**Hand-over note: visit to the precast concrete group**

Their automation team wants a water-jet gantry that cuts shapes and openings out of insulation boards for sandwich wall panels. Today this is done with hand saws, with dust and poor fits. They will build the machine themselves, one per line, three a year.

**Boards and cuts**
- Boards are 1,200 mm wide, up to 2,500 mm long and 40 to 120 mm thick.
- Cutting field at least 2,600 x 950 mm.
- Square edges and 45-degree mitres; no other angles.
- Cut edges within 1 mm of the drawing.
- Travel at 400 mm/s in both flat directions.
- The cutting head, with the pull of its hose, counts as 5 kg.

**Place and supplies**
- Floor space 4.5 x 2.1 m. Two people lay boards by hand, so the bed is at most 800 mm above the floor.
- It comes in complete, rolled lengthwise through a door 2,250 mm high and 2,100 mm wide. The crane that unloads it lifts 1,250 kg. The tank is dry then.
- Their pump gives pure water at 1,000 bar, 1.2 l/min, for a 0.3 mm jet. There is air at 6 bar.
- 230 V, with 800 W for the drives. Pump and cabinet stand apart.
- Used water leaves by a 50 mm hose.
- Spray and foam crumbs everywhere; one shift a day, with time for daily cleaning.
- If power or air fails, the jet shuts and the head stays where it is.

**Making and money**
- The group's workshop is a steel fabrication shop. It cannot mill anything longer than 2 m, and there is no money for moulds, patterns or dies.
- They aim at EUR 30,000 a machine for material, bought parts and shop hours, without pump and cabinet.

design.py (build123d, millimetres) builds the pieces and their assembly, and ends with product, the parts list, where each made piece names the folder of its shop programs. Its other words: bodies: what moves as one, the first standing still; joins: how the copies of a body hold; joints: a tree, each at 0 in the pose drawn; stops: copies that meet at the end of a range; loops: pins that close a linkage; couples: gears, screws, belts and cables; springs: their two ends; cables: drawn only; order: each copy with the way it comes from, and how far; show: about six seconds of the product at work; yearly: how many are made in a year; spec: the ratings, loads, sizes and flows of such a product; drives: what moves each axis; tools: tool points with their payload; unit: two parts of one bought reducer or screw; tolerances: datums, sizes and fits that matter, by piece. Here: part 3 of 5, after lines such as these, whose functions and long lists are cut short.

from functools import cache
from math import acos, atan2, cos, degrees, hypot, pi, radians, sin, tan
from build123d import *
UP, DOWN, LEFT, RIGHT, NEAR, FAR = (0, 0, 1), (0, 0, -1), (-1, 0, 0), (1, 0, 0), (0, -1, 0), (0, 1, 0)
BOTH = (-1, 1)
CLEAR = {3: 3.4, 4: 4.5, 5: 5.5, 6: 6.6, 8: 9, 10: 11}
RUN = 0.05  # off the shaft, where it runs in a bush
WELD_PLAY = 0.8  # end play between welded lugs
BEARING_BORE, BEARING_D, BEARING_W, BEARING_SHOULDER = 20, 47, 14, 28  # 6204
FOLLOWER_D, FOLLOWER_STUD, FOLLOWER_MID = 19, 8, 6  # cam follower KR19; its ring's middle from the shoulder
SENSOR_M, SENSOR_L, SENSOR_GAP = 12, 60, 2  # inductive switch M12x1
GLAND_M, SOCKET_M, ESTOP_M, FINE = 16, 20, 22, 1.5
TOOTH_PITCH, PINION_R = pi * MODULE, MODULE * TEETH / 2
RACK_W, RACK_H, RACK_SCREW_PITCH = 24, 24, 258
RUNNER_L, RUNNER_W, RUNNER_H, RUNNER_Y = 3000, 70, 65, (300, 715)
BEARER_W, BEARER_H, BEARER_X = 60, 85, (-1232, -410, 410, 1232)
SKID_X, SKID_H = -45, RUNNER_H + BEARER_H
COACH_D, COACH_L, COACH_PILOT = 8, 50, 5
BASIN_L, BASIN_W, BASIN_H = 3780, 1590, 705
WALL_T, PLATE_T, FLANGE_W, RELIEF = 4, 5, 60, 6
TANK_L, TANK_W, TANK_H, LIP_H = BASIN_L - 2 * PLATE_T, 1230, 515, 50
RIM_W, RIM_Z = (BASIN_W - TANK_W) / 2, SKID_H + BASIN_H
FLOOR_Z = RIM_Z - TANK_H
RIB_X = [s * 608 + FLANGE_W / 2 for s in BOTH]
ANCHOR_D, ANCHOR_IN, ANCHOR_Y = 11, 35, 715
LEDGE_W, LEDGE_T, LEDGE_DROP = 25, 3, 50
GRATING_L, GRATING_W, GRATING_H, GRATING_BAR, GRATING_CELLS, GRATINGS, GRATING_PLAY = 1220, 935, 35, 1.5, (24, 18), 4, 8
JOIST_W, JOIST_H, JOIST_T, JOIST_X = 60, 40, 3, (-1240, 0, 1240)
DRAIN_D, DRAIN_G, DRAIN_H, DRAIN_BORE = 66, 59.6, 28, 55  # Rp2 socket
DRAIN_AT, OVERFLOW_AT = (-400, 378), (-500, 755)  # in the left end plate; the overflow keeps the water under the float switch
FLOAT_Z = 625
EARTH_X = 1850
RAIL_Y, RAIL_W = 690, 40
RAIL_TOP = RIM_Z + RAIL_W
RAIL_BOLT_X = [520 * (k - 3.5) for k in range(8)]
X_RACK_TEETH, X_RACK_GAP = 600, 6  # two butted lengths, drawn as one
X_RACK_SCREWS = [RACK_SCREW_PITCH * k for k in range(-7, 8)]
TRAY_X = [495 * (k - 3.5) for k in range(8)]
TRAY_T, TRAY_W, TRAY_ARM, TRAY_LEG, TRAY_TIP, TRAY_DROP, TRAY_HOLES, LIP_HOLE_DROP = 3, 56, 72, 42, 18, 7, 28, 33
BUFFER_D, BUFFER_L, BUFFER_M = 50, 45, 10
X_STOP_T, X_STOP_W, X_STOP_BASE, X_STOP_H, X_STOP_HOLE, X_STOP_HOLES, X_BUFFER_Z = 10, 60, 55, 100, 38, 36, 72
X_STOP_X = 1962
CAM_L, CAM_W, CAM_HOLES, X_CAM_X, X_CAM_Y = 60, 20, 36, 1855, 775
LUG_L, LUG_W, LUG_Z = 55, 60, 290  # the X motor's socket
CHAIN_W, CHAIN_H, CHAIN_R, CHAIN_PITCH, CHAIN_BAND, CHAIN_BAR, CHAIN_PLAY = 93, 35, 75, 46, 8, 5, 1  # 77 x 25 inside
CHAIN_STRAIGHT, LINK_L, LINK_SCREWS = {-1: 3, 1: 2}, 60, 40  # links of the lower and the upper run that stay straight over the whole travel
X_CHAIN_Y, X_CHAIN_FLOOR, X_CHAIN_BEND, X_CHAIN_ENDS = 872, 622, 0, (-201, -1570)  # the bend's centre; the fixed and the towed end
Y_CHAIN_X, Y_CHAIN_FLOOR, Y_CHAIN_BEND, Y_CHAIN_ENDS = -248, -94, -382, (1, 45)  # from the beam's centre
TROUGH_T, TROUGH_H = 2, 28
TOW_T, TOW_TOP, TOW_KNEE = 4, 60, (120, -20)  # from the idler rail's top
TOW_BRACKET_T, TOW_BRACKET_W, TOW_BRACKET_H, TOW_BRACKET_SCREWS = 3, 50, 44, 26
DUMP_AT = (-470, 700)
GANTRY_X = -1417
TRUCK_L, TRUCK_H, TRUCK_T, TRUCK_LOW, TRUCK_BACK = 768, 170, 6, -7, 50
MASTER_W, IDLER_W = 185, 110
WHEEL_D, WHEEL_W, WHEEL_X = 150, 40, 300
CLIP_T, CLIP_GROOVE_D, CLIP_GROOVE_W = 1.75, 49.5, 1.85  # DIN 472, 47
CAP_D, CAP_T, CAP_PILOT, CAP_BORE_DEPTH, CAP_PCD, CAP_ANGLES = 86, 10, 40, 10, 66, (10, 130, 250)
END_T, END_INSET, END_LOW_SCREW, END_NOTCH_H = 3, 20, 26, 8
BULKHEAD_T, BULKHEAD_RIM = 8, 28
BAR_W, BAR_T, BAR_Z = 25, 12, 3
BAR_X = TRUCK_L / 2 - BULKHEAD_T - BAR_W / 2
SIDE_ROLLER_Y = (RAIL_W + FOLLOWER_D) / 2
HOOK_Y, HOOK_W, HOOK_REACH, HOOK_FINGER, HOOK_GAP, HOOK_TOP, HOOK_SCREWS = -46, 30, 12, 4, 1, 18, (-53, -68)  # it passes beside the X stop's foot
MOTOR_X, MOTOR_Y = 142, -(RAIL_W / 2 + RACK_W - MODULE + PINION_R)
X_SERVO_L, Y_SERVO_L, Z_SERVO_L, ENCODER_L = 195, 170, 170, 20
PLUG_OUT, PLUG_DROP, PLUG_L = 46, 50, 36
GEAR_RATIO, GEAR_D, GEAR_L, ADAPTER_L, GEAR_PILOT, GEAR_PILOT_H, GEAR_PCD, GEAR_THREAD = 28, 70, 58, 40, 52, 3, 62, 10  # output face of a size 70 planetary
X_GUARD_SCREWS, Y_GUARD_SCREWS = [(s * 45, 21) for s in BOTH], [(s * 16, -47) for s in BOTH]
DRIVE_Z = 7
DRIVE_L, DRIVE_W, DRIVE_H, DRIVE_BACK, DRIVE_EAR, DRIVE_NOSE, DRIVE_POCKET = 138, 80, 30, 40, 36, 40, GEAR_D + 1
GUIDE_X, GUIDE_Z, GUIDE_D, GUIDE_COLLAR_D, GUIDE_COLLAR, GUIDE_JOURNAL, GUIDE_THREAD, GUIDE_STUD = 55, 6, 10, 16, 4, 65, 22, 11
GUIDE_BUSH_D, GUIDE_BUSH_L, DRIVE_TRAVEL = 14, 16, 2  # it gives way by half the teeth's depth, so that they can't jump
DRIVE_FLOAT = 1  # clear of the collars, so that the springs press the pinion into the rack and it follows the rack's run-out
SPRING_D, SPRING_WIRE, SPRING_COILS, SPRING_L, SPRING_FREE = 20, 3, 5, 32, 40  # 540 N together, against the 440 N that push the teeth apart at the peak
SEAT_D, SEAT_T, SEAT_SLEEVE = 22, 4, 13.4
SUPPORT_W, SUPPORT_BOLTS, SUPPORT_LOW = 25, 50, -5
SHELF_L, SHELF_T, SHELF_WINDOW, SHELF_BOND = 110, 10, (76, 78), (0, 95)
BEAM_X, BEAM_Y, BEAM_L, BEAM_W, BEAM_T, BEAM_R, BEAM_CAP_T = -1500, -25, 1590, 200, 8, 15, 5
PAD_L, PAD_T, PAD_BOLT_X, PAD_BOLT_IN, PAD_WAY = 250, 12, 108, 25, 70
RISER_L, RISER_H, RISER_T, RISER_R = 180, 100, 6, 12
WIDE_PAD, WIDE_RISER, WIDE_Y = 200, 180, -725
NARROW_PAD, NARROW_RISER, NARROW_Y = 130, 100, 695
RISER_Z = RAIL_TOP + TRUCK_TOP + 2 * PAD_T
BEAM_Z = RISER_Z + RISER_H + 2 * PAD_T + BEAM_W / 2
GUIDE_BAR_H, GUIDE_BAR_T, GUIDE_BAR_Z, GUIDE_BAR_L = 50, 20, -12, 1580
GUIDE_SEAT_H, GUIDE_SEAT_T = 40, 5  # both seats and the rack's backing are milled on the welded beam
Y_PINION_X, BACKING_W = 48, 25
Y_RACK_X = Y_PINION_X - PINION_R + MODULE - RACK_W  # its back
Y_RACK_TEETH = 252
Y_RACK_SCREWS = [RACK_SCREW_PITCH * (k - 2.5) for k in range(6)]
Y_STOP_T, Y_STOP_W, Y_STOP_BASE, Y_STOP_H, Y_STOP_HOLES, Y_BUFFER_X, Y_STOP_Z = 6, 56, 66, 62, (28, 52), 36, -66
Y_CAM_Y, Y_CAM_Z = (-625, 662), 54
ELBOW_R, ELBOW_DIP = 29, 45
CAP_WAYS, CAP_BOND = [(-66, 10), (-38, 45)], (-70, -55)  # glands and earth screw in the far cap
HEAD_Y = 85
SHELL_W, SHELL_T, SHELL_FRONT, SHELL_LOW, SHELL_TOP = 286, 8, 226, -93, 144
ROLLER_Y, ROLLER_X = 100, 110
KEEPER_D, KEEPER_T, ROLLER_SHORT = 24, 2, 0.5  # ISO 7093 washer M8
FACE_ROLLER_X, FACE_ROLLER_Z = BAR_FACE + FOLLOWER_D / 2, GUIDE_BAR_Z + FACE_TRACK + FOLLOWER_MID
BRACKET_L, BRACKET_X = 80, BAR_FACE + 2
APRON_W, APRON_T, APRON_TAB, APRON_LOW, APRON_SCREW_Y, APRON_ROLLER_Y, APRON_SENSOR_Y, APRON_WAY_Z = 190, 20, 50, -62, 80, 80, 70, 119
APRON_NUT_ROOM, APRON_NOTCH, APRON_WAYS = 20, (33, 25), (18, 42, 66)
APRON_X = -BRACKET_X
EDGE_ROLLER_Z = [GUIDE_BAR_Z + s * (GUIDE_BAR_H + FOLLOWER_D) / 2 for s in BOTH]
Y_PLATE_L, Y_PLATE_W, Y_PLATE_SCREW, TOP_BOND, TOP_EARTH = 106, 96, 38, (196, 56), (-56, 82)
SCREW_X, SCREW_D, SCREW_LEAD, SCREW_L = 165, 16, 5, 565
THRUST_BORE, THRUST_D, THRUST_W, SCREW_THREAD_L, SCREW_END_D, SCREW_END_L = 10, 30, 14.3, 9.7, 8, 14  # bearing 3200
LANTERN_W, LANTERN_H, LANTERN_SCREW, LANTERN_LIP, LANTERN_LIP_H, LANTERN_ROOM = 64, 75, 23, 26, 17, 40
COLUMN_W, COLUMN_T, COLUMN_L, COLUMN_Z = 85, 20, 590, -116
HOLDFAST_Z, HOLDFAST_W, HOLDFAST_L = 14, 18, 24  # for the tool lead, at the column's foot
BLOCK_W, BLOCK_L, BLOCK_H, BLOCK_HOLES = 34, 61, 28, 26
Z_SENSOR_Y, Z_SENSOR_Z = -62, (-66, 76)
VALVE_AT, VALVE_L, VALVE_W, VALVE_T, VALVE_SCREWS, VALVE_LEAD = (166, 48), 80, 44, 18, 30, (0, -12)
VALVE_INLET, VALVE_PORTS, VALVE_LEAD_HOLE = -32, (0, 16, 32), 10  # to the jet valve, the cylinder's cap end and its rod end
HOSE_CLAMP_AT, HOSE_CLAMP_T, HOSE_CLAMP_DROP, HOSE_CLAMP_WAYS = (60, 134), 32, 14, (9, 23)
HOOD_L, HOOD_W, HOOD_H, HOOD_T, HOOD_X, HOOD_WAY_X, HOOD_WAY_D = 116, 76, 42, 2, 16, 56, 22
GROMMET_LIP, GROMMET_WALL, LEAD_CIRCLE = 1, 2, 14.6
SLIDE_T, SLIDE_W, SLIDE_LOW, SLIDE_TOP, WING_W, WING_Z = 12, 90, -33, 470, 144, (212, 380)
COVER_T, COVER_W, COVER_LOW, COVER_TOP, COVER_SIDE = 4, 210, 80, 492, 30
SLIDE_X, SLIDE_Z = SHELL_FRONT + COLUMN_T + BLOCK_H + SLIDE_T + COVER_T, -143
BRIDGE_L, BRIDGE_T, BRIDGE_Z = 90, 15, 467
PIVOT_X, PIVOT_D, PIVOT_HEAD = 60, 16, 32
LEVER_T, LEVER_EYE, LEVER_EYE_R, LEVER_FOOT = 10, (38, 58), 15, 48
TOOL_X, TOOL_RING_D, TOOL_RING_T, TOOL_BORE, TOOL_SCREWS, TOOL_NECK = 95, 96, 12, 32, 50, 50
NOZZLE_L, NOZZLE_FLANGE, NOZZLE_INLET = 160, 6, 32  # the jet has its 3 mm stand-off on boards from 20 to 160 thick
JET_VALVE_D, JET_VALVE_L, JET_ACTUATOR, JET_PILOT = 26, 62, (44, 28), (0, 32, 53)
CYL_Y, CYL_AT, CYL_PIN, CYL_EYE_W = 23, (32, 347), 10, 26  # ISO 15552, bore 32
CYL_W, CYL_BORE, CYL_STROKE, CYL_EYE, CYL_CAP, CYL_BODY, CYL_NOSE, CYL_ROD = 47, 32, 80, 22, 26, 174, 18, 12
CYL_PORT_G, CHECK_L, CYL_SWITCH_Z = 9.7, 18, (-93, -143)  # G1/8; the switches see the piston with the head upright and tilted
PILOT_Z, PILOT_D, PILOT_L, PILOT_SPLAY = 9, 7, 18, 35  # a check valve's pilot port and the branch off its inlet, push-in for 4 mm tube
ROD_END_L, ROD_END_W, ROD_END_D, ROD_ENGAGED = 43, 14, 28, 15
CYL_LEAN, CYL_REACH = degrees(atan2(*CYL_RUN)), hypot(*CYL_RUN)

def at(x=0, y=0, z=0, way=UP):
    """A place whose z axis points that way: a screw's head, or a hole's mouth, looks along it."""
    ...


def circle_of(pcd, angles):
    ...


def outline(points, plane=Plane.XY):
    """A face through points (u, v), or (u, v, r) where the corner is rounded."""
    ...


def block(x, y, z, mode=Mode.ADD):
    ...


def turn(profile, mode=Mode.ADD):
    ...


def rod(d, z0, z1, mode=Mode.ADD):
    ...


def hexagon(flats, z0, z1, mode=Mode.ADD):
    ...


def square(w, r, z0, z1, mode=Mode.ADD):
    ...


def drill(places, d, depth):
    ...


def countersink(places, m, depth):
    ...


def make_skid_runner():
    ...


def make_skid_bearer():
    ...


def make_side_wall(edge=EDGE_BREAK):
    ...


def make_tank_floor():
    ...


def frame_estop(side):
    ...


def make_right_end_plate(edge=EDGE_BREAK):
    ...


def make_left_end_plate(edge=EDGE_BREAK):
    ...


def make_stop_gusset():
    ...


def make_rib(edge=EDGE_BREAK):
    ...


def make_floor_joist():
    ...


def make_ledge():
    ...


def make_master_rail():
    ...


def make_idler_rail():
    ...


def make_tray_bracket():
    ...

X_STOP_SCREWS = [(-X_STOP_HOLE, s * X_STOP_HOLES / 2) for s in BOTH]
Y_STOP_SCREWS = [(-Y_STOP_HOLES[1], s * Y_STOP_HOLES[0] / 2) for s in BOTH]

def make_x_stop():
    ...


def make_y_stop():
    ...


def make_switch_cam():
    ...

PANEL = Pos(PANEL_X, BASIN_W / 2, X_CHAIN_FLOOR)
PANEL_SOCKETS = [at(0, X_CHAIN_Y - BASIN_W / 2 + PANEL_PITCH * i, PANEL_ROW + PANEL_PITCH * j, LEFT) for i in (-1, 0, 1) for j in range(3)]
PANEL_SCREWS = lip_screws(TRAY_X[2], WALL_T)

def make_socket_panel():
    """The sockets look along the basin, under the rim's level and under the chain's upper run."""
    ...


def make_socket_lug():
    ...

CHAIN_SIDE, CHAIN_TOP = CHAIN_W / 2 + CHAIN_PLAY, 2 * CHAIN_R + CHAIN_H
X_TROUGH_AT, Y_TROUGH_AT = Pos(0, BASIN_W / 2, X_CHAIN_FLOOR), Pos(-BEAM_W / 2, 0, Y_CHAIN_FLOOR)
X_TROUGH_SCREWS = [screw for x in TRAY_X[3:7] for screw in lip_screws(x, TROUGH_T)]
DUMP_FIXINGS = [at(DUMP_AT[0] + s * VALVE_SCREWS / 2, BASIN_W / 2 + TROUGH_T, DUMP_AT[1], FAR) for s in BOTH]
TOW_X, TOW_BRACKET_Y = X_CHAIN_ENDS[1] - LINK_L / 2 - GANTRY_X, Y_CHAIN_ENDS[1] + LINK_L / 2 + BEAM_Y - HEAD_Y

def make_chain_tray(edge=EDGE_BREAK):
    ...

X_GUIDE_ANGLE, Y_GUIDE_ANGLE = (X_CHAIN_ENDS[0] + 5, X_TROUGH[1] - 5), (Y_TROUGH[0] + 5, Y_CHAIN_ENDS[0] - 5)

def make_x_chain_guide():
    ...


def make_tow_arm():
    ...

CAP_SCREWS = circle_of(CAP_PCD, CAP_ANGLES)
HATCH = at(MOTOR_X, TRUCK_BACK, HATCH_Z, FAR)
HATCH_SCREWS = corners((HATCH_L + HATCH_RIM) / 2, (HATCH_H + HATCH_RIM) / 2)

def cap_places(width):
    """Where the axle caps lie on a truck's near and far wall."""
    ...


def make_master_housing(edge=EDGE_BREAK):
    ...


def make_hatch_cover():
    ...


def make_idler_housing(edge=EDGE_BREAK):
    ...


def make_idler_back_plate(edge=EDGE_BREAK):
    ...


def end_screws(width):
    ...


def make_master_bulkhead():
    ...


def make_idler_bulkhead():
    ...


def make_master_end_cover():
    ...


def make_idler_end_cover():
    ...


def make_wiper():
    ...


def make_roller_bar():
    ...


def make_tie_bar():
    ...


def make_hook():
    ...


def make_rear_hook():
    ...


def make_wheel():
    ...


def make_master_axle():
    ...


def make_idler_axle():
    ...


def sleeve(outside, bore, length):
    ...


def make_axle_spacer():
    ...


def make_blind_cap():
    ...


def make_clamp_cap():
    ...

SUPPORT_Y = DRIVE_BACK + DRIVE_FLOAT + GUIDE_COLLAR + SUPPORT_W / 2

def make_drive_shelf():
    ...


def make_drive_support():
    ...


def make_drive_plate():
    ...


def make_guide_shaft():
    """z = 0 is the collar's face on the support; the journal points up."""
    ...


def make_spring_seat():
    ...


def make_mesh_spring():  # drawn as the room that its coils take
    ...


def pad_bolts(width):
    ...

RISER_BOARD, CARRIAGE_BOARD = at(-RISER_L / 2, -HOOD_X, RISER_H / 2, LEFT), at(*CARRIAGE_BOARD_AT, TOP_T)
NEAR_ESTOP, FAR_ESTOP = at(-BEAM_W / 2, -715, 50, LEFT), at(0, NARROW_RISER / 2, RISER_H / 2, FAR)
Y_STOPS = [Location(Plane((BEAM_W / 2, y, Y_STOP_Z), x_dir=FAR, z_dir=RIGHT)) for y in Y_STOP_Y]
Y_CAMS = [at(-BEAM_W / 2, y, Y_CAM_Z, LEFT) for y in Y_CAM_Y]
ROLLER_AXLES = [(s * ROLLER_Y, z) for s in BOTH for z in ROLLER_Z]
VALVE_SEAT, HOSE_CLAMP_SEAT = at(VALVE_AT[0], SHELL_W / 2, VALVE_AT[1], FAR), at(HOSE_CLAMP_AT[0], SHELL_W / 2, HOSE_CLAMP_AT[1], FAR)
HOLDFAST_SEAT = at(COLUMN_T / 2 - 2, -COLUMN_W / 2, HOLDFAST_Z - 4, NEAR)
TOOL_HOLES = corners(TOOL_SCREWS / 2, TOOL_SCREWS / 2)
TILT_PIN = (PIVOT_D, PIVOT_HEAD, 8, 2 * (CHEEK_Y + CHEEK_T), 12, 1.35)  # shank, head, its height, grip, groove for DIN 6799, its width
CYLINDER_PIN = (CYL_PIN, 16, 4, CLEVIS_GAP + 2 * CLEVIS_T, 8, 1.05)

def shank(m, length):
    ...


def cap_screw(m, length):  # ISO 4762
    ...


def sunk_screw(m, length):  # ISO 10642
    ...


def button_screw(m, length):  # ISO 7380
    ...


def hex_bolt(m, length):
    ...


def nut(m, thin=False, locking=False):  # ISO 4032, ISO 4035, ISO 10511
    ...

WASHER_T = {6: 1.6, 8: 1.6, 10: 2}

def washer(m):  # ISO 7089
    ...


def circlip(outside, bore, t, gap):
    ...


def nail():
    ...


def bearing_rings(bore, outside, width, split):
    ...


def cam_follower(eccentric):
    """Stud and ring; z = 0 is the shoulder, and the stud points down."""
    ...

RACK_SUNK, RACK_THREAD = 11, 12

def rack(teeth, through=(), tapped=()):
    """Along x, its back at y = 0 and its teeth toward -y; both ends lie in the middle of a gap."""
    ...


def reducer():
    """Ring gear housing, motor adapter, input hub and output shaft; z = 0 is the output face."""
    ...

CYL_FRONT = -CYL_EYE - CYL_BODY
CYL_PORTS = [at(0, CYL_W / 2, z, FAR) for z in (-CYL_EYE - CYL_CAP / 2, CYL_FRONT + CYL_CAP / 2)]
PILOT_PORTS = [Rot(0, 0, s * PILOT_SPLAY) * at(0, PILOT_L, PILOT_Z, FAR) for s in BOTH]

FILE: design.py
def air_cylinder():
    """Rear cap with its eye, barrel, front cap and piston rod; the origin is the eye, and the rod points down."""
    rear, front, tip = -CYL_EYE - CYL_CAP, CYL_FRONT + CYL_CAP, ROD_END_L - ROD_ENGAGED - CYL_REACH
    with BuildPart() as rear_cap:
        square(CYL_W, 6, rear, -CYL_EYE)
        extrude(outline([(-10, -CYL_EYE), (10, -CYL_EYE), (10, 10, 9.9), (-10, 10, 9.9)], Plane.XZ), CYL_EYE_W / 2, both=True)
        drill([at(0, CYL_EYE_W / 2, 0, FAR)], CYL_PIN, CYL_EYE_W)
        drill([CYL_PORTS[0]], CYL_PORT_G, 9)
    with BuildPart() as barrel:
        square(CYL_W - 2, 9, front, rear)
        rod(CYL_BORE, front, rear, Mode.SUBTRACT)
        with BuildSketch(Plane.XY.offset(front)), PolarLocations(CYL_W / 2 - 1, 4):
            Rectangle(7, 5)
        extrude(amount=rear - front, mode=Mode.SUBTRACT)
    with BuildPart() as front_cap:
        square(CYL_W, 6, CYL_FRONT, front)
        rod(30, CYL_FRONT - CYL_NOSE, CYL_FRONT)
        rod(CYL_ROD + RUN, CYL_FRONT - CYL_NOSE, front, Mode.SUBTRACT)
        drill([CYL_PORTS[1]], CYL_PORT_G, 9)
    with BuildPart() as piston:
        out = CYL_FRONT - 26 - (tip + 22)  # how far it stands out of its rest
        rod(CYL_BORE - RUN, front + CYL_STROKE - out, rear - out)
        rod(CYL_ROD, tip + 22, rear - out)
        rod(10, tip, tip + 22)
    return rear_cap.part, barrel.part, front_cap.part, piston.part


def check_valve():
    """Its collar swivels, and carries the pilot port and the branch."""
    with BuildPart() as p:
        rod(CYL_PORT_G, -6, 0)
        hexagon(14, 0, 5)
        turn([(0, 5), (8, 5), (8, CHECK_L - 5), (5.5, CHECK_L - 4), (5.5, CHECK_L), (0, CHECK_L)])
        with Locations(*PILOT_PORTS):
            rod(PILOT_D, -PILOT_L, 0)
    return p.part


def cylinder_switch():
    """It lies in the barrel's slot; z = 0 is the slot's floor."""
    with BuildPart() as p:
        block((-2.5, 2.5), (-12, 12), (0, 4.5))
    return p.part


def rod_end():
    """Housing with its shank up, and ball, bored along y."""
    with BuildPart() as housing:
        with Locations(at(way=FAR)):
            rod(ROD_END_D, -5, 5)
        turn([(0, 11), (5, 11), (7.5, 20), (7.5, ROD_END_L - 8), (0, ROD_END_L - 8)])
        hexagon(17, ROD_END_L - 8, ROD_END_L)
        Sphere(9.55, mode=Mode.SUBTRACT)
        rod(10, ROD_END_L - 20, ROD_END_L, Mode.SUBTRACT)
    with BuildPart() as ball:
        Sphere(9.5)
        Box(20, ROD_END_W, 20, mode=Mode.INTERSECT)
        drill([at(0, ROD_END_W / 2, 0, FAR)], 10, ROD_END_W)
    return housing.part, ball.part


def nozzle_head():
    """z = 0 is the ring's underside."""
    with BuildPart() as p:
        rod(TOOL_RING_D - 10, -NOZZLE_FLANGE, 0)
        turn([(0, TOOL_RING_T), (TOOL_BORE / 2 - 1, TOOL_RING_T), (TOOL_BORE / 2 - 0.2, TOOL_RING_T - 1), (TOOL_BORE / 2 - 0.2, 0), (9, 0), (9, -16), (6, -22), (6, 8 - NOZZLE_L), (3, -NOZZLE_L), (0, -NOZZLE_L)])
        hexagon(17, TOOL_RING_T, NOZZLE_INLET - 12)
        rod(14, NOZZLE_INLET - 12, NOZZLE_INLET)
        hexagon(15, 8 - NOZZLE_L, 24 - NOZZLE_L)
        rod(2, -NOZZLE_L, NOZZLE_INLET, Mode.SUBTRACT)
        drill([(x, y, 0) for x, y in TOOL_HOLES], CLEAR[6], NOZZLE_FLANGE)
    return p.part


def jet_valve():  # its needle, which a spring shuts and the pilot air lifts, isn't drawn
    """z = 0 is the seat on the head's inlet; the actuator lies along y."""
    with BuildPart() as p:
        turn([(7, -11), (JET_VALVE_D / 2, -11), (JET_VALVE_D / 2, JET_VALVE_L - 18), (1, JET_VALVE_L - 18), (1, 0), (7, 0)])
        hexagon(17, JET_VALVE_L - 18, JET_VALVE_L)
        with Locations(at(0, 0, JET_ACTUATOR[1], FAR)):
            rod(18, 0, 16)
            rod(34, 16, JET_ACTUATOR[0])
        with Locations(JET_PILOT):
            rod(11, -12, 0)
        rod(2, 0, JET_VALVE_L, Mode.SUBTRACT)
    return p.part


# ---- Bought: bed and energy chains
def grating():
    pitch = [(size - GRATING_BAR) / cells for size, cells in zip((GRATING_L, GRATING_W), GRATING_CELLS)]
    with BuildPart() as p:
        with BuildSketch():
            Rectangle(GRATING_L, GRATING_W)
            with GridLocations(*pitch, *GRATING_CELLS):
                Rectangle(pitch[0] - GRATING_BAR, pitch[1] - GRATING_BAR, mode=Mode.SUBTRACT)
        extrude(amount=GRATING_H)
    return p.part


def chain_bend():
    """A chain's bend, toward +x, with the straight links next to it; the origin is its centre."""
    r, h, inside = CHAIN_R, CHAIN_H / 2, CHAIN_W / 2 - CHAIN_BAND
    links = [Rot(0, a, 0) * Pos(r, 0, 0) for a in range(-72, 73, 36)]
    links += [Pos(-(k + 0.5) * CHAIN_PITCH, 0, s * r) * Rot(0, 90, 0) for s in BOTH for k in range(CHAIN_STRAIGHT[s])]
    with BuildPart() as p:
        with BuildSketch(Plane.XZ.offset(inside), Plane.XZ.offset(-CHAIN_W / 2)):
            Circle(r + h)
            Circle(r - h, mode=Mode.SUBTRACT)
            split(bisect_by=Plane.YZ)
            for s in BOTH:
                with Locations((0, s * r)):
                    Rectangle(CHAIN_STRAIGHT[s] * CHAIN_PITCH, CHAIN_H, align=(Align.MAX, Align.CENTER))
        extrude(amount=CHAIN_BAND)
        chamfer([edge for side in (0, -1) for edge in p.edges().group_by(Axis.Y)[side]], 0.5)
        with Locations(*[link * Pos(s * (h - CHAIN_BAR / 2 - 0.5), 0, 0) for link in links for s in BOTH]):
            Box(CHAIN_BAR - 1, 2 * inside, 16)
    return p.part


def end_link():
    """Its pivot is at the origin, its floor below; the lines are tied to the comb at its -x end."""
    h, inside = CHAIN_H / 2, CHAIN_W / 2 - CHAIN_BAND
    with BuildPart() as p:
        extrude(outline([(0, -h), (0, h), (-CHAIN_H / 2, h), (-LINK_L, CHAIN_BAR - h), (-LINK_L, -h)], Plane.XZ), CHAIN_W / 2, both=True)
        chamfer(p.edges().filter_by(Axis.X).group_by(Axis.Z)[0], 0.5)
        block((-LINK_L, 0), (-inside, inside), (CHAIN_BAR - h, h), Mode.SUBTRACT)
        with Locations((-LINK_L, 0, -h)), GridLocations(0, 12, 1, 6):
            Box(24, 4, 2 * CHAIN_BAR, mode=Mode.SUBTRACT)
        countersink(LINK_HOLES, 6, CHAIN_BAR)
    return p.part


LINK_HOLES = [(-LINK_L / 2, s * LINK_SCREWS / 2, CHAIN_BAR - CHAIN_H / 2) for s in BOTH]


# ---- Bought: stops, switches and fittings
def buffer():
    r = BUFFER_D / 2
    with BuildPart() as p:
        with BuildSketch(Plane.XZ):
            with BuildLine():
                Polyline((0, BUFFER_L), (0, 0), (r, 0), (r, 3))
                Bezier((r, 3), (0.75 * r, BUFFER_L), (0, BUFFER_L))
            make_face()
        revolve(axis=Axis.Z)
    with BuildPart() as stud:
        turn([(0, 0), (BUFFER_M / 2, 0), *shank(BUFFER_M, 22)])
    return p.part + stud.part


def bumper(d, height, m):
    with BuildPart() as p:
        turn([(0, height), (d / 2 - 1, height), (d / 2, height - 1), (d / 2, 0), (m / 2, 0), *shank(m, 8)])
    return p.part


def sensor():
    """Its sensing face is at z = 0 and looks down."""
    with BuildPart() as p:
        turn([(0, 0), (5.2, 0), (SENSOR_M / 2, 0.8), (SENSOR_M / 2, SENSOR_L - 3), (3, SENSOR_L), (0, SENSOR_L)])
    return p.part


def gland():  # M16 x 1.5
    with BuildPart() as p:
        hexagon(19, 0, 3.5)
        turn([(0, -8), (8, -8), (8, 0), (7.6, 0), (7.6, 5.5), (10.6, 5.5), (10.6, 19), (10, 20), (7.6, 25), (0, 25)])
        rod(10, -8, 25, Mode.SUBTRACT)
    return p.part


def elbow_gland():  # M16 x 1.5; its mouth looks toward -x
    with BuildPart() as p:
        hexagon(19, 0, 4)
        rod(GLAND_M, -8, 0)
        rod(10, -8, 4, Mode.SUBTRACT)
        with BuildSketch(Plane.XY.offset(4)):
            Circle(8)
            Circle(5, mode=Mode.SUBTRACT)
        revolve(axis=Axis((4 - ELBOW_R, 0, 4), NEAR), revolution_arc=90)
        with Locations(at(4 - ELBOW_R, 0, ELBOW_R, LEFT)):
            rod(21, 0, 16)
            rod(10, 0, 16, Mode.SUBTRACT)
    return p.part


def grommet(hole, wall, bores):
    """z = 0 is the wall's outer face; bores are (x, y, diameter)."""
    r, lip = hole / 2, GROMMET_LIP
    with BuildPart() as p:
        turn([(0, lip), (r + lip, lip), (r + lip, 0), (r, 0), (r, -wall), (r + lip, -wall), (r + lip, -wall - lip), (0, -wall - lip)])
        for x, y, d in bores:
            drill([(x, y, lip)], d, wall + 2 * lip)
    return p.part


def open_grommet(hole, wall):
    return grommet(hole, wall, [(0, 0, hole - 2 * GROMMET_WALL)])


LEAD_WAYS = circle_of(LEAD_CIRCLE, (-90, -135, 135, 90, 0, -45, 45))  # to the four inputs, the tilt switches, the tool output and the valves


def board_grommet(wall, ways):
    return grommet(HOOD_WAY_D, wall, [(0, 0, 6), *[(x, y, 3) for x, y in ways]])


def hose_clamp():
    with BuildPart() as p:
        block((-10, 10), (-10, HOSE_CLAMP_DROP + 7), (0, HOSE_CLAMP_T))
        for z, d in zip(HOSE_CLAMP_WAYS, (6, 10)):
            drill([at(10, 0, z, RIGHT)], d, 20)
        drill([(0, HOSE_CLAMP_DROP, HOSE_CLAMP_T)], CLEAR[5], HOSE_CLAMP_T)
    return p.part


def holdfast():
    with BuildPart() as p:
        turn([(0, 4), (6, 4), (6, 0), (2.5, 0), *shank(5, 6)])
        with Locations(at(0, 0, 2 + HOLDFAST_W / 2, RIGHT)):
            rod(HOLDFAST_W, -HOLDFAST_L / 2, HOLDFAST_L / 2)
            rod(3, -HOLDFAST_L / 2, HOLDFAST_L / 2, Mode.SUBTRACT)
    return p.part


def panel_socket(nose):
    """The cabinet's side points up; the machine's line leaves below."""
    with BuildPart() as p:
        hexagon(25, 0, 5)
        turn([(0, -24), (6, -24), (8, -12), (SOCKET_M / 2, -12), (SOCKET_M / 2, 0), (nose / 2, 0), (nose / 2, 24), (nose / 2 - 1.5, 24), (nose / 2 - 1.5, 10), (0, 10)])
        block((nose / 2 - 3, nose / 2 - 1), (-1, 1), (10, 22))
    return p.part


def stop_switch():
    with BuildPart() as body:
        turn([(0, -42), (9.5, -42), (9.5, -12), (ESTOP_M / 2, -12), (ESTOP_M / 2, 0), (30, 0), (30, 1.5), (15, 1.5), (15, 14), (0, 14)])
    with BuildPart() as button:
        turn([(0, 14), (10, 14), (10, 21), (20, 23), (20, 30, 4), (12, 34), (0, 35)])
    return body.part, button.part


def air_valve(ports):
    with BuildPart() as p:
        block((-VALVE_L / 2, VALVE_L / 2), (-VALVE_W / 2, VALVE_W / 2), (0, VALVE_T))
        with Locations(*ports):
            rod(11, 0, 10)
        drill([(s * VALVE_SCREWS / 2, 0, VALVE_T) for s in BOTH], CLEAR[4], VALVE_T)
    return p.part


VALVE_FITTINGS = [at(VALVE_INLET, -VALVE_W / 2, VALVE_T / 2, NEAR), *[at(x, VALVE_W / 2, VALVE_T / 2, FAR) for x in VALVE_PORTS]]
DUMP_FITTINGS = [at(s * VALVE_L / 2, 0, VALVE_T / 2, (s, 0, 0)) for s in BOTH]


def float_switch():
    """Its lead and shoulder stay outside the wall; the float passes through the thread."""
    with BuildPart() as p:
        hexagon(24, 0, 8)
        turn([(0, 22), (6, 22), (6, 0), (GLAND_M / 2, 0), (GLAND_M / 2, -12), (4, -12), (4, -30), (7, -30), (7, -72, 3), (0, -72)])
    return p.part


def hose_tail(start):
    """For a 50 mm hose, from z = start upward."""
    barbs = [corner for z in (start + 12, start + 24, start + 36) for corner in ((24.5, z), (26, z))]
    turn([(21, start), (24.5, start), *barbs, (24.5, start + 48), (21, start + 48)])


def drain_valve():
    """Body, and ball with stem and lever, drawn shut; z = 0 is the socket's mouth."""
    with BuildPart() as body:
        turn([(21, -20), (DRAIN_G / 2, -20), (DRAIN_G / 2, 2), (34, 2), (34, 18), (42, 28), (42, 66), (34, 76), (34, 90), (21, 90)])
        hexagon(70, 2, 16)
        rod(42, -20, 90, Mode.SUBTRACT)
        hose_tail(90)
        with Locations(at(0, 0, 47, FAR)):
            rod(26, 36, 54)
            Sphere(35, mode=Mode.SUBTRACT)
            rod(14, 0, 54, Mode.SUBTRACT)
    with BuildPart() as ball:
        with Locations(at(0, 0, 47, FAR)):
            Sphere(34.95)
            rod(13.95, 30, 62)
        block((-12, 150), (56, 60), (35, 59))
        drill([at(40, 0, 47, RIGHT)], 42, 80)
    return body.part, ball.part


def overflow():
    """Its strainer passes through the socket and stands in the tank."""
    with BuildPart() as p:
        turn([(0, -90), (24, -90), (24, -20), (DRAIN_G / 2, -20), (DRAIN_G / 2, 2), (34, 2), (34, 18), (0, 18)])
        hexagon(70, 2, 16)
        rod(42, -87, 18, Mode.SUBTRACT)
        hose_tail(18)
        with Locations((0, 0, -62)), PolarLocations(22.5, 16):
            Box(6, 3, 44, mode=Mode.SUBTRACT)
    return p.part


# ---- Places
MASTER, IDLER = Pos(GANTRY_X, -RAIL_Y, RAIL_TOP), Pos(GANTRY_X, RAIL_Y, RAIL_TOP)
TRUCKS = ((MASTER, MASTER_W), (IDLER, IDLER_W))
BEAM = Pos(BEAM_X, BEAM_Y, BEAM_Z)
CARRIAGE = Pos(BEAM_X, HEAD_Y, BEAM_Z)
SLIDE = CARRIAGE * Pos(SLIDE_X, 0, SLIDE_Z)
HOLDER = SLIDE * Pos(PIVOT_X, 0, 0)

CYLINDER = SLIDE * Pos(CYL_AT[0], CYL_Y, CYL_AT[1]) * Rot(0, -CYL_LEAN, 0)
ROD_EYE = CYLINDER * Pos(0, 0, -CYL_REACH)
HALF_TURN, FLIP = Rot(0, 0, 180), Rot(180, 0, 0)

SKID_CROSSINGS = [(SKID_X + x, s * y) for s in BOTH for y in RUNNER_Y for x in BEARER_X]
WALLS = [Pos(0, -TANK_W / 2, RIM_Z) * HALF_TURN, Pos(0, TANK_W / 2, RIM_Z)]
RAIL_BOLTS = [(x, s * RAIL_Y) for s in BOTH for x in RAIL_BOLT_X]
X_RACK = Pos(0, -RAIL_Y - RAIL_W / 2, RIM_Z + X_RACK_GAP)
COACH_SCREWS = [Pos(x - ANCHOR_IN, s * y, SKID_H + PLATE_T) for x in RIB_X for s in BOTH for y in RUNNER_Y]
TRAY_SCREWS = [at(s * TRAY_HOLES / 2, TRAY_T, TRAY_DROP - LIP_HOLE_DROP, FAR) for s in BOTH]
CAM_SCREWS = [(s * CAM_HOLES / 2, 0, CAM_W) for s in BOTH]
TRAYS = [Pos(x, -BASIN_W / 2, RIM_Z - TRAY_DROP) * HALF_TURN for x in TRAY_X]
X_STOPS = [Pos(s * X_STOP_X, k * RAIL_Y, RIM_Z) * Rot(0, 0, 90 - 90 * s) for s in BOTH for k in BOTH]
CAMS = [Pos(s * X_CAM_X, -X_CAM_Y, RIM_Z) for s in BOTH] + [BEAM * cam for cam in Y_CAMS]
END_PLATES = [Pos(-BASIN_L / 2, 0, SKID_H) * HALF_TURN, Pos(BASIN_L / 2, 0, SKID_H)]
GUSSETS = [plate * seat * Pos(0, k * RAIL_Y) for plate in END_PLATES for seat in (Pos(0, 0, BASIN_H - PLATE_T), Pos(-PLATE_T, 0, BASIN_H - WALL_T) * HALF_TURN) for k in BOTH]
OUTLETS = [at(-BASIN_L / 2, y, z, LEFT) * HALF_TURN for y, z in (DRAIN_AT, OVERFLOW_AT)]
STOWED = Pos((GRATING_L - TANK_L) / 2 + GRATING_PLAY, (TANK_W - GRATING_W) / 2 - GRATING_PLAY, FLOOR_Z + WALL_T)
EARTH_SCREWS = [wall * at(-EARTH_X, RIM_W, -LIP_HOLE_DROP, FAR) for wall in WALLS]
SOCKET_LUG = Pos(TANK_L / 2, -BASIN_W / 2 + FLANGE_W, LUG_Z)
MOTOR_SOCKET, SOCKETS = SOCKET_LUG * at(-LUG_W / 2, 0, 0, DOWN), [PANEL * socket for socket in PANEL_SOCKETS]
DUMP_VALVE = at(DUMP_AT[0], BASIN_W / 2 + TROUGH_T, DUMP_AT[1], FAR)
X_CHAIN = Pos(X_CHAIN_BEND, X_CHAIN_Y, X_CHAIN_FLOOR + CHAIN_TOP / 2)
Y_CHAIN = BEAM * Pos(Y_CHAIN_X, Y_CHAIN_BEND, Y_CHAIN_FLOOR + CHAIN_TOP / 2) * Rot(0, 0, -90)
END_LINKS = [link for chain, (fixed, towed) in ((X_CHAIN, [x - X_CHAIN_BEND for x in X_CHAIN_ENDS]), (Y_CHAIN, [Y_CHAIN_BEND - y for y in Y_CHAIN_ENDS]))
             for link in (chain * Pos(fixed, 0, -CHAIN_R), chain * Pos(towed, 0, CHAIN_R) * FLIP)]
LINK_NUTS = [link * at(x, y, -CHAIN_H / 2 - sheet, DOWN) for link, sheet in zip(END_LINKS, (TROUGH_T, TOW_T, TROUGH_T, TOW_BRACKET_T)) for x, y, _ in LINK_HOLES]
TOW_BRACKET = CARRIAGE * Pos(APRON_X - APRON_T, TOW_BRACKET_Y, Y_CHAIN_FLOOR + CHAIN_TOP)
Y_STOP_PLACES = [BEAM * stop for stop in Y_STOPS]
BUFFERS = [stop * at(-X_STOP_T, 0, X_BUFFER_Z, LEFT) for stop in X_STOPS] + [Y_STOP_PLACES[0] * at(0, 0, Y_BUFFER_X, RIGHT), Y_STOP_PLACES[1] * at(-Y_STOP_T, 0, Y_BUFFER_X, LEFT)]

ENDS = [truck * Pos(s * (TRUCK_L - BULKHEAD_T) / 2, 0, 0) for truck, _ in TRUCKS for s in BOTH]
END_COVERS = [truck * Pos(s * (TRUCK_L + END_T) / 2, 0, 0) for truck, _ in TRUCKS for s in BOTH]
END_WAYS = ((-1, LEFT), (1, RIGHT))
ROLLER_BARS = [MASTER * Pos(s * BAR_X, 0, BAR_Z + BAR_T / 2) * Rot(0, 90 - 90 * s, 0) for s in BOTH]
WHEELS = [truck * at(s * WHEEL_X, 0, WHEEL_D / 2, FAR) for truck, _ in TRUCKS for s in BOTH]
WHEEL_BEARINGS = [wheel * Pos(0, 0, z) for wheel in WHEELS for z in (-BEARING_W, 0)]
BLIND_CAPS, CLAMP_CAPS = [[truck * cap for truck, width in TRUCKS for cap in cap_places(width)[side]] for side in (0, 1)]
SIDE_ROLLERS = [MASTER * at(s * BAR_X, k * SIDE_ROLLER_Y, BAR_Z, DOWN) for s in BOTH for k in BOTH]
BRACKETS = [CARRIAGE * Pos(BRACKET_X, s * (SHELL_W / 2 - SHELL_T - BAR_W / 2), FACE_ROLLER_Z) for s in BOTH]
FOLLOWERS = [*SIDE_ROLLERS, *[CARRIAGE * at(APRON_X, 0, z, RIGHT) for z in EDGE_ROLLER_Z]]
FACE_ROLLERS = [*[bracket * at(FACE_ROLLER_X - BRACKET_X, 0, 0, DOWN) for bracket in BRACKETS], *[CARRIAGE * at(-FACE_ROLLER_X, s * APRON_ROLLER_Y, FACE_ROLLER_Z, DOWN) for s in BOTH]]
Y_ROLLERS = [CARRIAGE * at(ROLLER_X, y, z, RIGHT) for y, z in ROLLER_AXLES]

X_DRIVE = MASTER * Pos(MOTOR_X, MOTOR_Y, DRIVE_Z)
Y_DRIVE = CARRIAGE * Pos(Y_PINION_X, 0, SHELL_TOP)
REDUCERS = [X_DRIVE, Y_DRIVE]
GUARDS = [(X_DRIVE, X_GUARD_SCREWS), (Y_DRIVE * Rot(0, 0, 90), Y_GUARD_SCREWS)]
OUTPUTS = [X_DRIVE * Rot(0, 0, 90 + degrees((GANTRY_X + MOTOR_X) % TOOTH_PITCH / PINION_R)), Y_DRIVE * Rot(0, 0, 180 + degrees((HEAD_Y - BEAM_Y) % TOOTH_PITCH / PINION_R))]
LANTERN = CARRIAGE * Pos(SCREW_X, 0, SHELL_TOP)
SERVOS = [*[gear * Pos(0, 0, GEAR_L + ADAPTER_L) for gear in REDUCERS], LANTERN * Pos(0, 0, -LANTERN_H) * Rot(0, 0, 90) * FLIP]
SERVO_LENGTHS = (X_SERVO_L, Y_SERVO_L, Z_SERVO_L)
PLUGS = [servo * Pos(-PLUG_OUT, 0, length - PLUG_DROP) for servo, length in zip(SERVOS, SERVO_LENGTHS)]
SUPPORT = X_DRIVE * Pos(0, SUPPORT_Y, SUPPORT_LOW)
GUIDES = [X_DRIVE * at(s * GUIDE_X, DRIVE_BACK + DRIVE_FLOAT + GUIDE_COLLAR, GUIDE_Z, NEAR) for s in BOTH]
SUPPORT_SCREWS = [SUPPORT * Pos(s * SUPPORT_BOLTS / 2, 0, SUPPORT_W + SHELF_T) for s in BOTH]
SPRING_START = GUIDE_COLLAR + DRIVE_FLOAT + DRIVE_EAR
SEAT_END = SPRING_START + SPRING_L + SEAT_T

RISERS = [(Pos(BEAM_X, y, RISER_Z), width) for y, width in ((WIDE_Y, WIDE_PAD), (NARROW_Y, NARROW_PAD))]
PAD_LEVELS, FLANGE_LEVELS = (-2 * PAD_T, RISER_H + PAD_T), (-PAD_T, RISER_H)
RISER_BOLTS = [riser * at(x, y, z, way) for z, way in ((0, UP), (RISER_H, DOWN)) for riser, width in RISERS for x, y in pad_bolts(width)]
GUIDE_SEATS = [BEAM * at(s * BEAM_W / 2, 0, GUIDE_BAR_Z, way) for s, way in ((1, RIGHT), (-1, LEFT))]
GUIDE_BARS = [place * Pos(0, 0, GUIDE_SEAT_T) for place in GUIDE_SEATS]
Y_RACK = BEAM * Pos(Y_RACK_X, 0, BEAM_W / 2) * Rot(0, 0, 90)
FAR_CAP = BEAM * at(0, BEAM_L / 2, 0, FAR)
GLANDS = [*[FAR_CAP * Pos(x, -z, BEAM_CAP_T) for x, z in CAP_WAYS], *[CARRIAGE * at(APRON_X - APRON_T, y, APRON_WAY_Z, LEFT) for y in APRON_WAYS]]
COLUMN = CARRIAGE * Pos(SHELL_FRONT, 0, COLUMN_Z)
BRIDGE = SLIDE * Pos(SCREW_X - SLIDE_X, 0, BRIDGE_Z)
BLOCK_X = -COVER_T - SLIDE_T - BLOCK_H
BOARDS = [RISERS[0][0] * RISER_BOARD, CARRIAGE * Pos(0, 0, SHELL_TOP) * CARRIAGE_BOARD]
BONDS = [X_DRIVE * Pos(*SHELF_BOND, SUPPORT_LOW + SUPPORT_W + SHELF_T), CARRIAGE * at(*TOP_BOND, SHELL_TOP, DOWN),
         FAR_CAP * Pos(CAP_BOND[0], -CAP_BOND[1], BEAM_CAP_T), CARRIAGE * at(*TOP_EARTH, SHELL_TOP, DOWN)]
ESTOPS = [BEAM * NEAR_ESTOP, RISERS[1][0] * FAR_ESTOP, *[plate * frame_estop(side) for plate, side in zip(END_PLATES, BOTH)]]
VALVE, HOSE_CLAMP, HOLDFAST = CARRIAGE * VALVE_SEAT, CARRIAGE * HOSE_CLAMP_SEAT, COLUMN * HOLDFAST_SEAT
NOZZLE = HOLDER * Pos(TOOL_X, 0, -TOOL_RING_T / 2)
JET_VALVE = NOZZLE * Pos(0, 0, NOZZLE_INLET)
HUB = HOLDER * Pos(0, -WELD_PLAY / 2, 0)  # the wave washer holds it against the near cheek
CHECK_VALVES, CYL_SWITCHES = [CYLINDER * port * Rot(0, 0, 180 * k) for k, port in enumerate(CYL_PORTS)], [CYLINDER * at(0, CYL_W / 2 - 4.5, z, FAR) for z in CYL_SWITCH_Z]
X_SENSOR_Z, Y_SENSOR_X, Z_SENSOR_X = CAM_W + SENSOR_GAP - RAIL_W, -BEAM_W / 2 - CAM_W - SENSOR_GAP, SLIDE_X - COVER_T - SLIDE_T - SENSOR_GAP
SENSORS = [*[MASTER * at(s * BAR_X, RAIL_Y - X_CAM_Y, X_SENSOR_Z) for s in BOTH], *[CARRIAGE * at(Y_SENSOR_X, s * APRON_SENSOR_Y, Y_CAM_Z, LEFT) for s in BOTH],
           *[CARRIAGE * at(Z_SENSOR_X, Z_SENSOR_Y, z, LEFT) for z in Z_SENSOR_Z]]
SENSOR_NUT_Z = 2 * [BAR_Z + BAR_T - X_SENSOR_Z] + 2 * [Y_SENSOR_X - APRON_X + APRON_T] + 2 * [Z_SENSOR_X - SHELL_FRONT - SENSOR_M / 2]
TILT_PIN_AT = HOLDER * at(0, -TILT_PIN[3] / 2, 0, NEAR)
CYLINDER_PIN_AT = SLIDE * at(CYL_AT[0], CYL_Y - CYLINDER_PIN[3] / 2, CYL_AT[1], NEAR)
TOOL_PLUG = SLIDE * Pos(-100, -35, -127) * Rot(0, 55, 0) * FLIP
EYE_BOLT = HOLDER * at(LEVER_EYE[0], -LEVER_T / 2, LEVER_EYE[1], NEAR)


def put(piece, places):
    return [place * piece for place in places]


def on(places, offsets):
    """Each of the places, moved on by each of the offsets."""
    return [place * (o if isinstance(o, Location) else Pos(*o)) for place in places for o in offsets]


if __name__ == "__main__":
    inner_ring, outer_ring = bearing_rings(BEARING_BORE, BEARING_D, BEARING_W, 28.6)
    thrust_inner, thrust_outer = bearing_rings(THRUST_BORE, THRUST_D, THRUST_W, 17.5)
    follower_stud, follower_ring = cam_follower(eccentric=True)
    face_stud, face_ring = cam_follower(eccentric=False)
    large_washer = sleeve(KEEPER_D, 8.4, KEEPER_T)
    gear_housing, gear_adapter, gear_hub, gear_output = reducer()
    rear_cap, barrel, front_cap, piston = air_cylinder()
    rod_end_housing, rod_end_ball = rod_end()
    stop_body, stop_button = stop_switch()
    drain_body, drain_ball = drain_valve()
    assembly = Compound(children=[
        *put(make_skid_bearer(), [Pos(SKID_X + x, s * sum(RUNNER_Y) / 2, 0) for s in BOTH for x in BEARER_X]),  # Skid bearer
        *put(make_skid_runner(), [Pos(SKID_X, s * y, BEARER_H) for s in BOTH for y in RUNNER_Y]),  # Skid runner
        *put(nail(), [Pos(x, y, SKID_H) for x, y in SKID_CROSSINGS]),  # Skid nail
        *put(large_washer, COACH_SCREWS),  # Coach washer
        *put(hex_bolt(COACH_D, COACH_L), on(COACH_SCREWS, [(0, 0, KEEPER_T)])),  # Coach screw
        *put(make_rib(), [Pos(x, 0, SKID_H) for x in RIB_X]),  # Rib
        Pos(0, 0, FLOOR_Z) * make_tank_floor(),  # Tank floor-1
        *put(make_floor_joist(), [Pos(x, 0, FLOOR_Z - JOIST_H) * Rot(0, 0, 90) for x in JOIST_X]),  # Floor joist
        *put(make_side_wall(), WALLS),  # Side wall
        END_PLATES[0] * make_left_end_plate(),  # Left end plate-1
        END_PLATES[1] * make_right_end_plate(),  # Right end plate-1
        *put(make_stop_gusset(), GUSSETS),  # Stop gusset
        *put(make_ledge(), on(WALLS, [Pos(0, 0, -LEDGE_DROP) * FLIP])),  # Ledge
        *put(grating(), on([STOWED], [(0, 0, k * GRATING_H) for k in range(GRATINGS)])),  # Grating
        *put(sleeve(DRAIN_D, DRAIN_G, DRAIN_H), OUTLETS),  # Drain socket
        OUTLETS[0] * Pos(0, 0, DRAIN_H) * drain_body,  # Drain valve-1
        OUTLETS[0] * Pos(0, 0, DRAIN_H) * drain_ball,  # Drain lever-1
        OUTLETS[1] * Pos(0, 0, DRAIN_H) * overflow(),  # Overflow-1
        at(-BASIN_L / 2, 0, SKID_H + FLOAT_Z, LEFT) * float_switch(),  # Float switch-1
        SOCKET_LUG * make_socket_lug(),  # Socket lug-1
        PANEL * make_socket_panel(),  # Socket panel-1
        *put(hex_bolt(6, 20), PANEL_SCREWS),  # Panel screw
        *put(nut(6, locking=True), on(PANEL_SCREWS, [at(0, 0, -2 * WALL_T, DOWN)])),  # Panel nut
        *put(panel_socket(23), [MOTOR_SOCKET, *SOCKETS[6:8]]),  # Motor socket
        *put(panel_socket(17), [*SOCKETS[2:6], SOCKETS[8]]),  # Signal socket
        SOCKETS[1] * panel_socket(14),  # Air coupling-1
        SOCKETS[0] * panel_socket(16),  # Water coupling-1
        *put(button_screw(10, 20), EARTH_SCREWS),  # Earth screw
        *put(nut(10), on(EARTH_SCREWS, [at(0, 0, -WALL_T, DOWN)])),  # Earth nut
        X_TROUGH_AT * make_chain_tray(),  # Chain tray-1
        Pos(sum(X_GUIDE_ANGLE) / 2, X_CHAIN_Y - CHAIN_SIDE, X_CHAIN_FLOOR) * HALF_TURN * make_x_chain_guide(),  # X chain guide-1
        *put(hex_bolt(6, 16), X_TROUGH_SCREWS),  # Chain tray screw
        *put(nut(6, locking=True), on(X_TROUGH_SCREWS, [at(0, 0, -TROUGH_T - WALL_T, DOWN)])),  # Chain tray nut
        DUMP_VALVE * air_valve(DUMP_FITTINGS),  # Dump valve-1
        *put(cap_screw(4, 30), on(DUMP_FIXINGS, [(0, 0, VALVE_T)])),  # Dump valve screw
        *put(nut(4, locking=True), on(DUMP_FIXINGS, [at(0, 0, -TROUGH_T, DOWN)])),  # Dump valve nut
        X_CHAIN * chain_bend(),  # X chain-1
        Y_CHAIN * chain_bend(),  # Y chain-1
        *put(end_link(), END_LINKS),  # End link
        *put(sunk_screw(6, 20), on(END_LINKS, LINK_HOLES)),  # Link screw
        *put(nut(6, locking=True), LINK_NUTS),  # Link nut
        Pos(0, -RAIL_Y, RIM_Z) * make_master_rail(),  # Master rail-1
        Pos(0, RAIL_Y, RIM_Z) * make_idler_rail(),  # Idler rail-1
        *put(sunk_screw(10, 60), [Pos(x, y, RAIL_TOP) for x, y in RAIL_BOLTS]),  # Rail bolt
        *put(nut(10, locking=True), [at(x, y, RIM_Z - WALL_T, DOWN) for x, y in RAIL_BOLTS]),  # Rail nut
        X_RACK * rack(X_RACK_TEETH, through=X_RACK_SCREWS),  # X rack-1
        Y_RACK * rack(Y_RACK_TEETH, tapped=Y_RACK_SCREWS),  # Y rack-1
        *put(cap_screw(6, 20), [X_RACK * at(x, RACK_SUNK - RACK_W, RACK_H / 2, NEAR) for x in X_RACK_SCREWS]),  # Rack screw
        *put(cap_screw(6, 35), [Y_RACK * at(x, BACKING_W, RACK_H / 2, FAR) for x in Y_RACK_SCREWS]),  # Y rack screw
        *put(make_tray_bracket(), TRAYS),  # Tray bracket
        *put(hex_bolt(6, 16), on(TRAYS, TRAY_SCREWS)),  # Tray screw
        *put(nut(6, locking=True), on(on(TRAYS, TRAY_SCREWS), [at(0, 0, -TRAY_T - WALL_T, DOWN)])),  # Tray nut
        *put(make_x_stop(), X_STOPS),  # X stop
        *put(hex_bolt(8, 30), on(X_STOPS, [(x, y, X_STOP_T) for x, y in X_STOP_SCREWS])),  # X stop bolt
        *put(nut(8, locking=True), on(X_STOPS, [at(x, y, -PLATE_T, DOWN) for x, y in X_STOP_SCREWS])),  # X stop nut
        *put(make_y_stop(), Y_STOP_PLACES),  # Y stop
        *put(button_screw(8, 16), on(Y_STOP_PLACES, [(x, y, Y_STOP_T) for x, y in Y_STOP_SCREWS])),  # Y stop screw
        *put(buffer(), BUFFERS),  # Buffer
        *put(nut(BUFFER_M, locking=True), on(BUFFERS[:4], [at(0, 0, -X_STOP_T, DOWN)]) + on(BUFFERS[4:], [at(0, 0, -Y_STOP_T, DOWN)])),  # Buffer nut
        *put(make_switch_cam(), CAMS),  # Switch cam
        *put(sunk_screw(6, 35), on(CAMS[:2], CAM_SCREWS)),  # X cam screw
        *put(nut(6, locking=True), on(on(CAMS[:2], CAM_SCREWS), [at(0, 0, -CAM_W - WALL_T, DOWN)])),  # X cam nut
        *put(sunk_screw(6, 30), on(CAMS[2:], CAM_SCREWS)),  # Y cam screw
        MASTER * make_master_housing(),  # Master housing-1
        MASTER * HATCH * make_hatch_cover(),  # Hatch cover-1
        *put(button_screw(5, 10), on([MASTER * HATCH], [(x, y, END_T) for x, y in HATCH_SCREWS])),  # Hatch screw
        IDLER * make_idler_housing(),  # Idler housing-1
        IDLER * make_idler_back_plate(),  # Idler back plate-1
        IDLER * Pos(TOW_X, 0, 0) * make_tow_arm(),  # Tow arm-1
        *put(make_master_bulkhead(), ENDS[:2]),  # Master bulkhead
        *put(make_idler_bulkhead(), ENDS[2:]),  # Idler bulkhead
        *put(make_roller_bar(), ROLLER_BARS),  # Roller bar
        *put(make_tie_bar(), [IDLER * Pos(s * BAR_X, 0, BAR_Z + BAR_T / 2) for s in BOTH]),  # Tie bar
        *put(make_wiper(), ENDS),  # Wiper
        ENDS[0] * make_rear_hook(),  # Rear hook-1
        ENDS[1] * make_hook(),  # Hook-1
        *put(sunk_screw(5, 16), [MASTER * at(s * TRUCK_L / 2, y, BAR_Z + BAR_T / 2, way) for s, way in END_WAYS for y in HOOK_SCREWS]),  # Hook screw
        *put(make_master_end_cover(), END_COVERS[:2]),  # Master end cover
        *put(make_idler_end_cover(), END_COVERS[2:]),  # Idler end cover
        *put(button_screw(5, 10), [truck * at(s * (TRUCK_L / 2 + END_T), y, z, way) for truck, width in TRUCKS for s, way in END_WAYS for y, z in end_screws(width)]),  # End screw
        *put(make_wheel(), WHEELS),  # Wheel
        *put(inner_ring, WHEEL_BEARINGS),  # Wheel bearing inner
        *put(outer_ring, WHEEL_BEARINGS),  # Wheel bearing outer
        *put(circlip(CLIP_GROOVE_D, 41, CLIP_T, 12), on(WHEELS, [(0, 0, BEARING_W)])),  # Wheel circlip
        *put(make_master_axle(), WHEELS[:2]),  # Master axle
        *put(make_idler_axle(), WHEELS[2:]),  # Idler axle
        *put(make_axle_spacer(), on(WHEELS, [(0, 0, BEARING_W)])),  # Axle spacer
        *put(make_blind_cap(), BLIND_CAPS),  # Blind cap
        *put(make_clamp_cap(), CLAMP_CAPS),  # Clamp cap
        *put(sunk_screw(6, 16), on(BLIND_CAPS + CLAMP_CAPS, [(x, y, CAP_T) for x, y in CAP_SCREWS])),  # Cap screw
        *put(hex_bolt(10, 25), on(CLAMP_CAPS, [(0, 0, CAP_T)])),  # Axle bolt
        *put(follower_stud, FOLLOWERS),  # Follower stud
        *put(follower_ring, FOLLOWERS),  # Follower ring
        *put(washer(FOLLOWER_STUD), on(FOLLOWERS, [at(0, 0, -BAR_T, DOWN)])),  # Follower washer
        *put(nut(FOLLOWER_STUD, thin=True), on(FOLLOWERS, [at(0, 0, -BAR_T - WASHER_T[FOLLOWER_STUD], DOWN)])),  # Follower nut
        *put(face_stud, FACE_ROLLERS),  # Face roller stud
        *put(face_ring, FACE_ROLLERS),  # Face roller ring
        *put(nut(FOLLOWER_STUD), on(FACE_ROLLERS, [at(0, 0, -BAR_T, DOWN)])),  # Face roller nut
        SUPPORT * Pos(0, -SUPPORT_Y, SUPPORT_W) * make_drive_shelf(),  # Drive shelf-1
        SUPPORT * make_drive_support(),  # Drive support-1
        *put(washer(8), SUPPORT_SCREWS),  # Support washer
        *put(hex_bolt(8, 20), on(SUPPORT_SCREWS, [(0, 0, WASHER_T[8])])),  # Support screw
        *put(make_guide_shaft(), GUIDES),  # Guide shaft
        *put(nut(8, locking=True), on(GUIDES, [at(0, 0, -SUPPORT_W, DOWN)])),  # Support nut
        *put(nut(8), on(GUIDES, [(0, 0, SEAT_END)])),  # Guide nut
        *put(nut(8, thin=True), on(GUIDES, [(0, 0, SEAT_END + 6.8)])),  # Guide lock nut
        X_DRIVE * make_drive_plate(),  # Drive plate-1
        *put(sleeve(GUIDE_BUSH_D, GUIDE_D, GUIDE_BUSH_L), on(GUIDES, [(0, 0, SPRING_START - DRIVE_EAR), (0, 0, SPRING_START - GUIDE_BUSH_L)])),  # Guide bush
        *put(make_mesh_spring(), on(GUIDES, [(0, 0, SPRING_START)])),  # Mesh spring
        *put(make_spring_seat(), on(GUIDES, [(0, 0, SPRING_START + SPRING_L)])),  # Spring seat
        *put(gear_housing, REDUCERS),  # Reducer housing
        *put(gear_adapter, REDUCERS),  # Reducer adapter
        *put(gear_hub, REDUCERS),  # Reducer input
        *put(gear_output, OUTPUTS),  # Reducer output
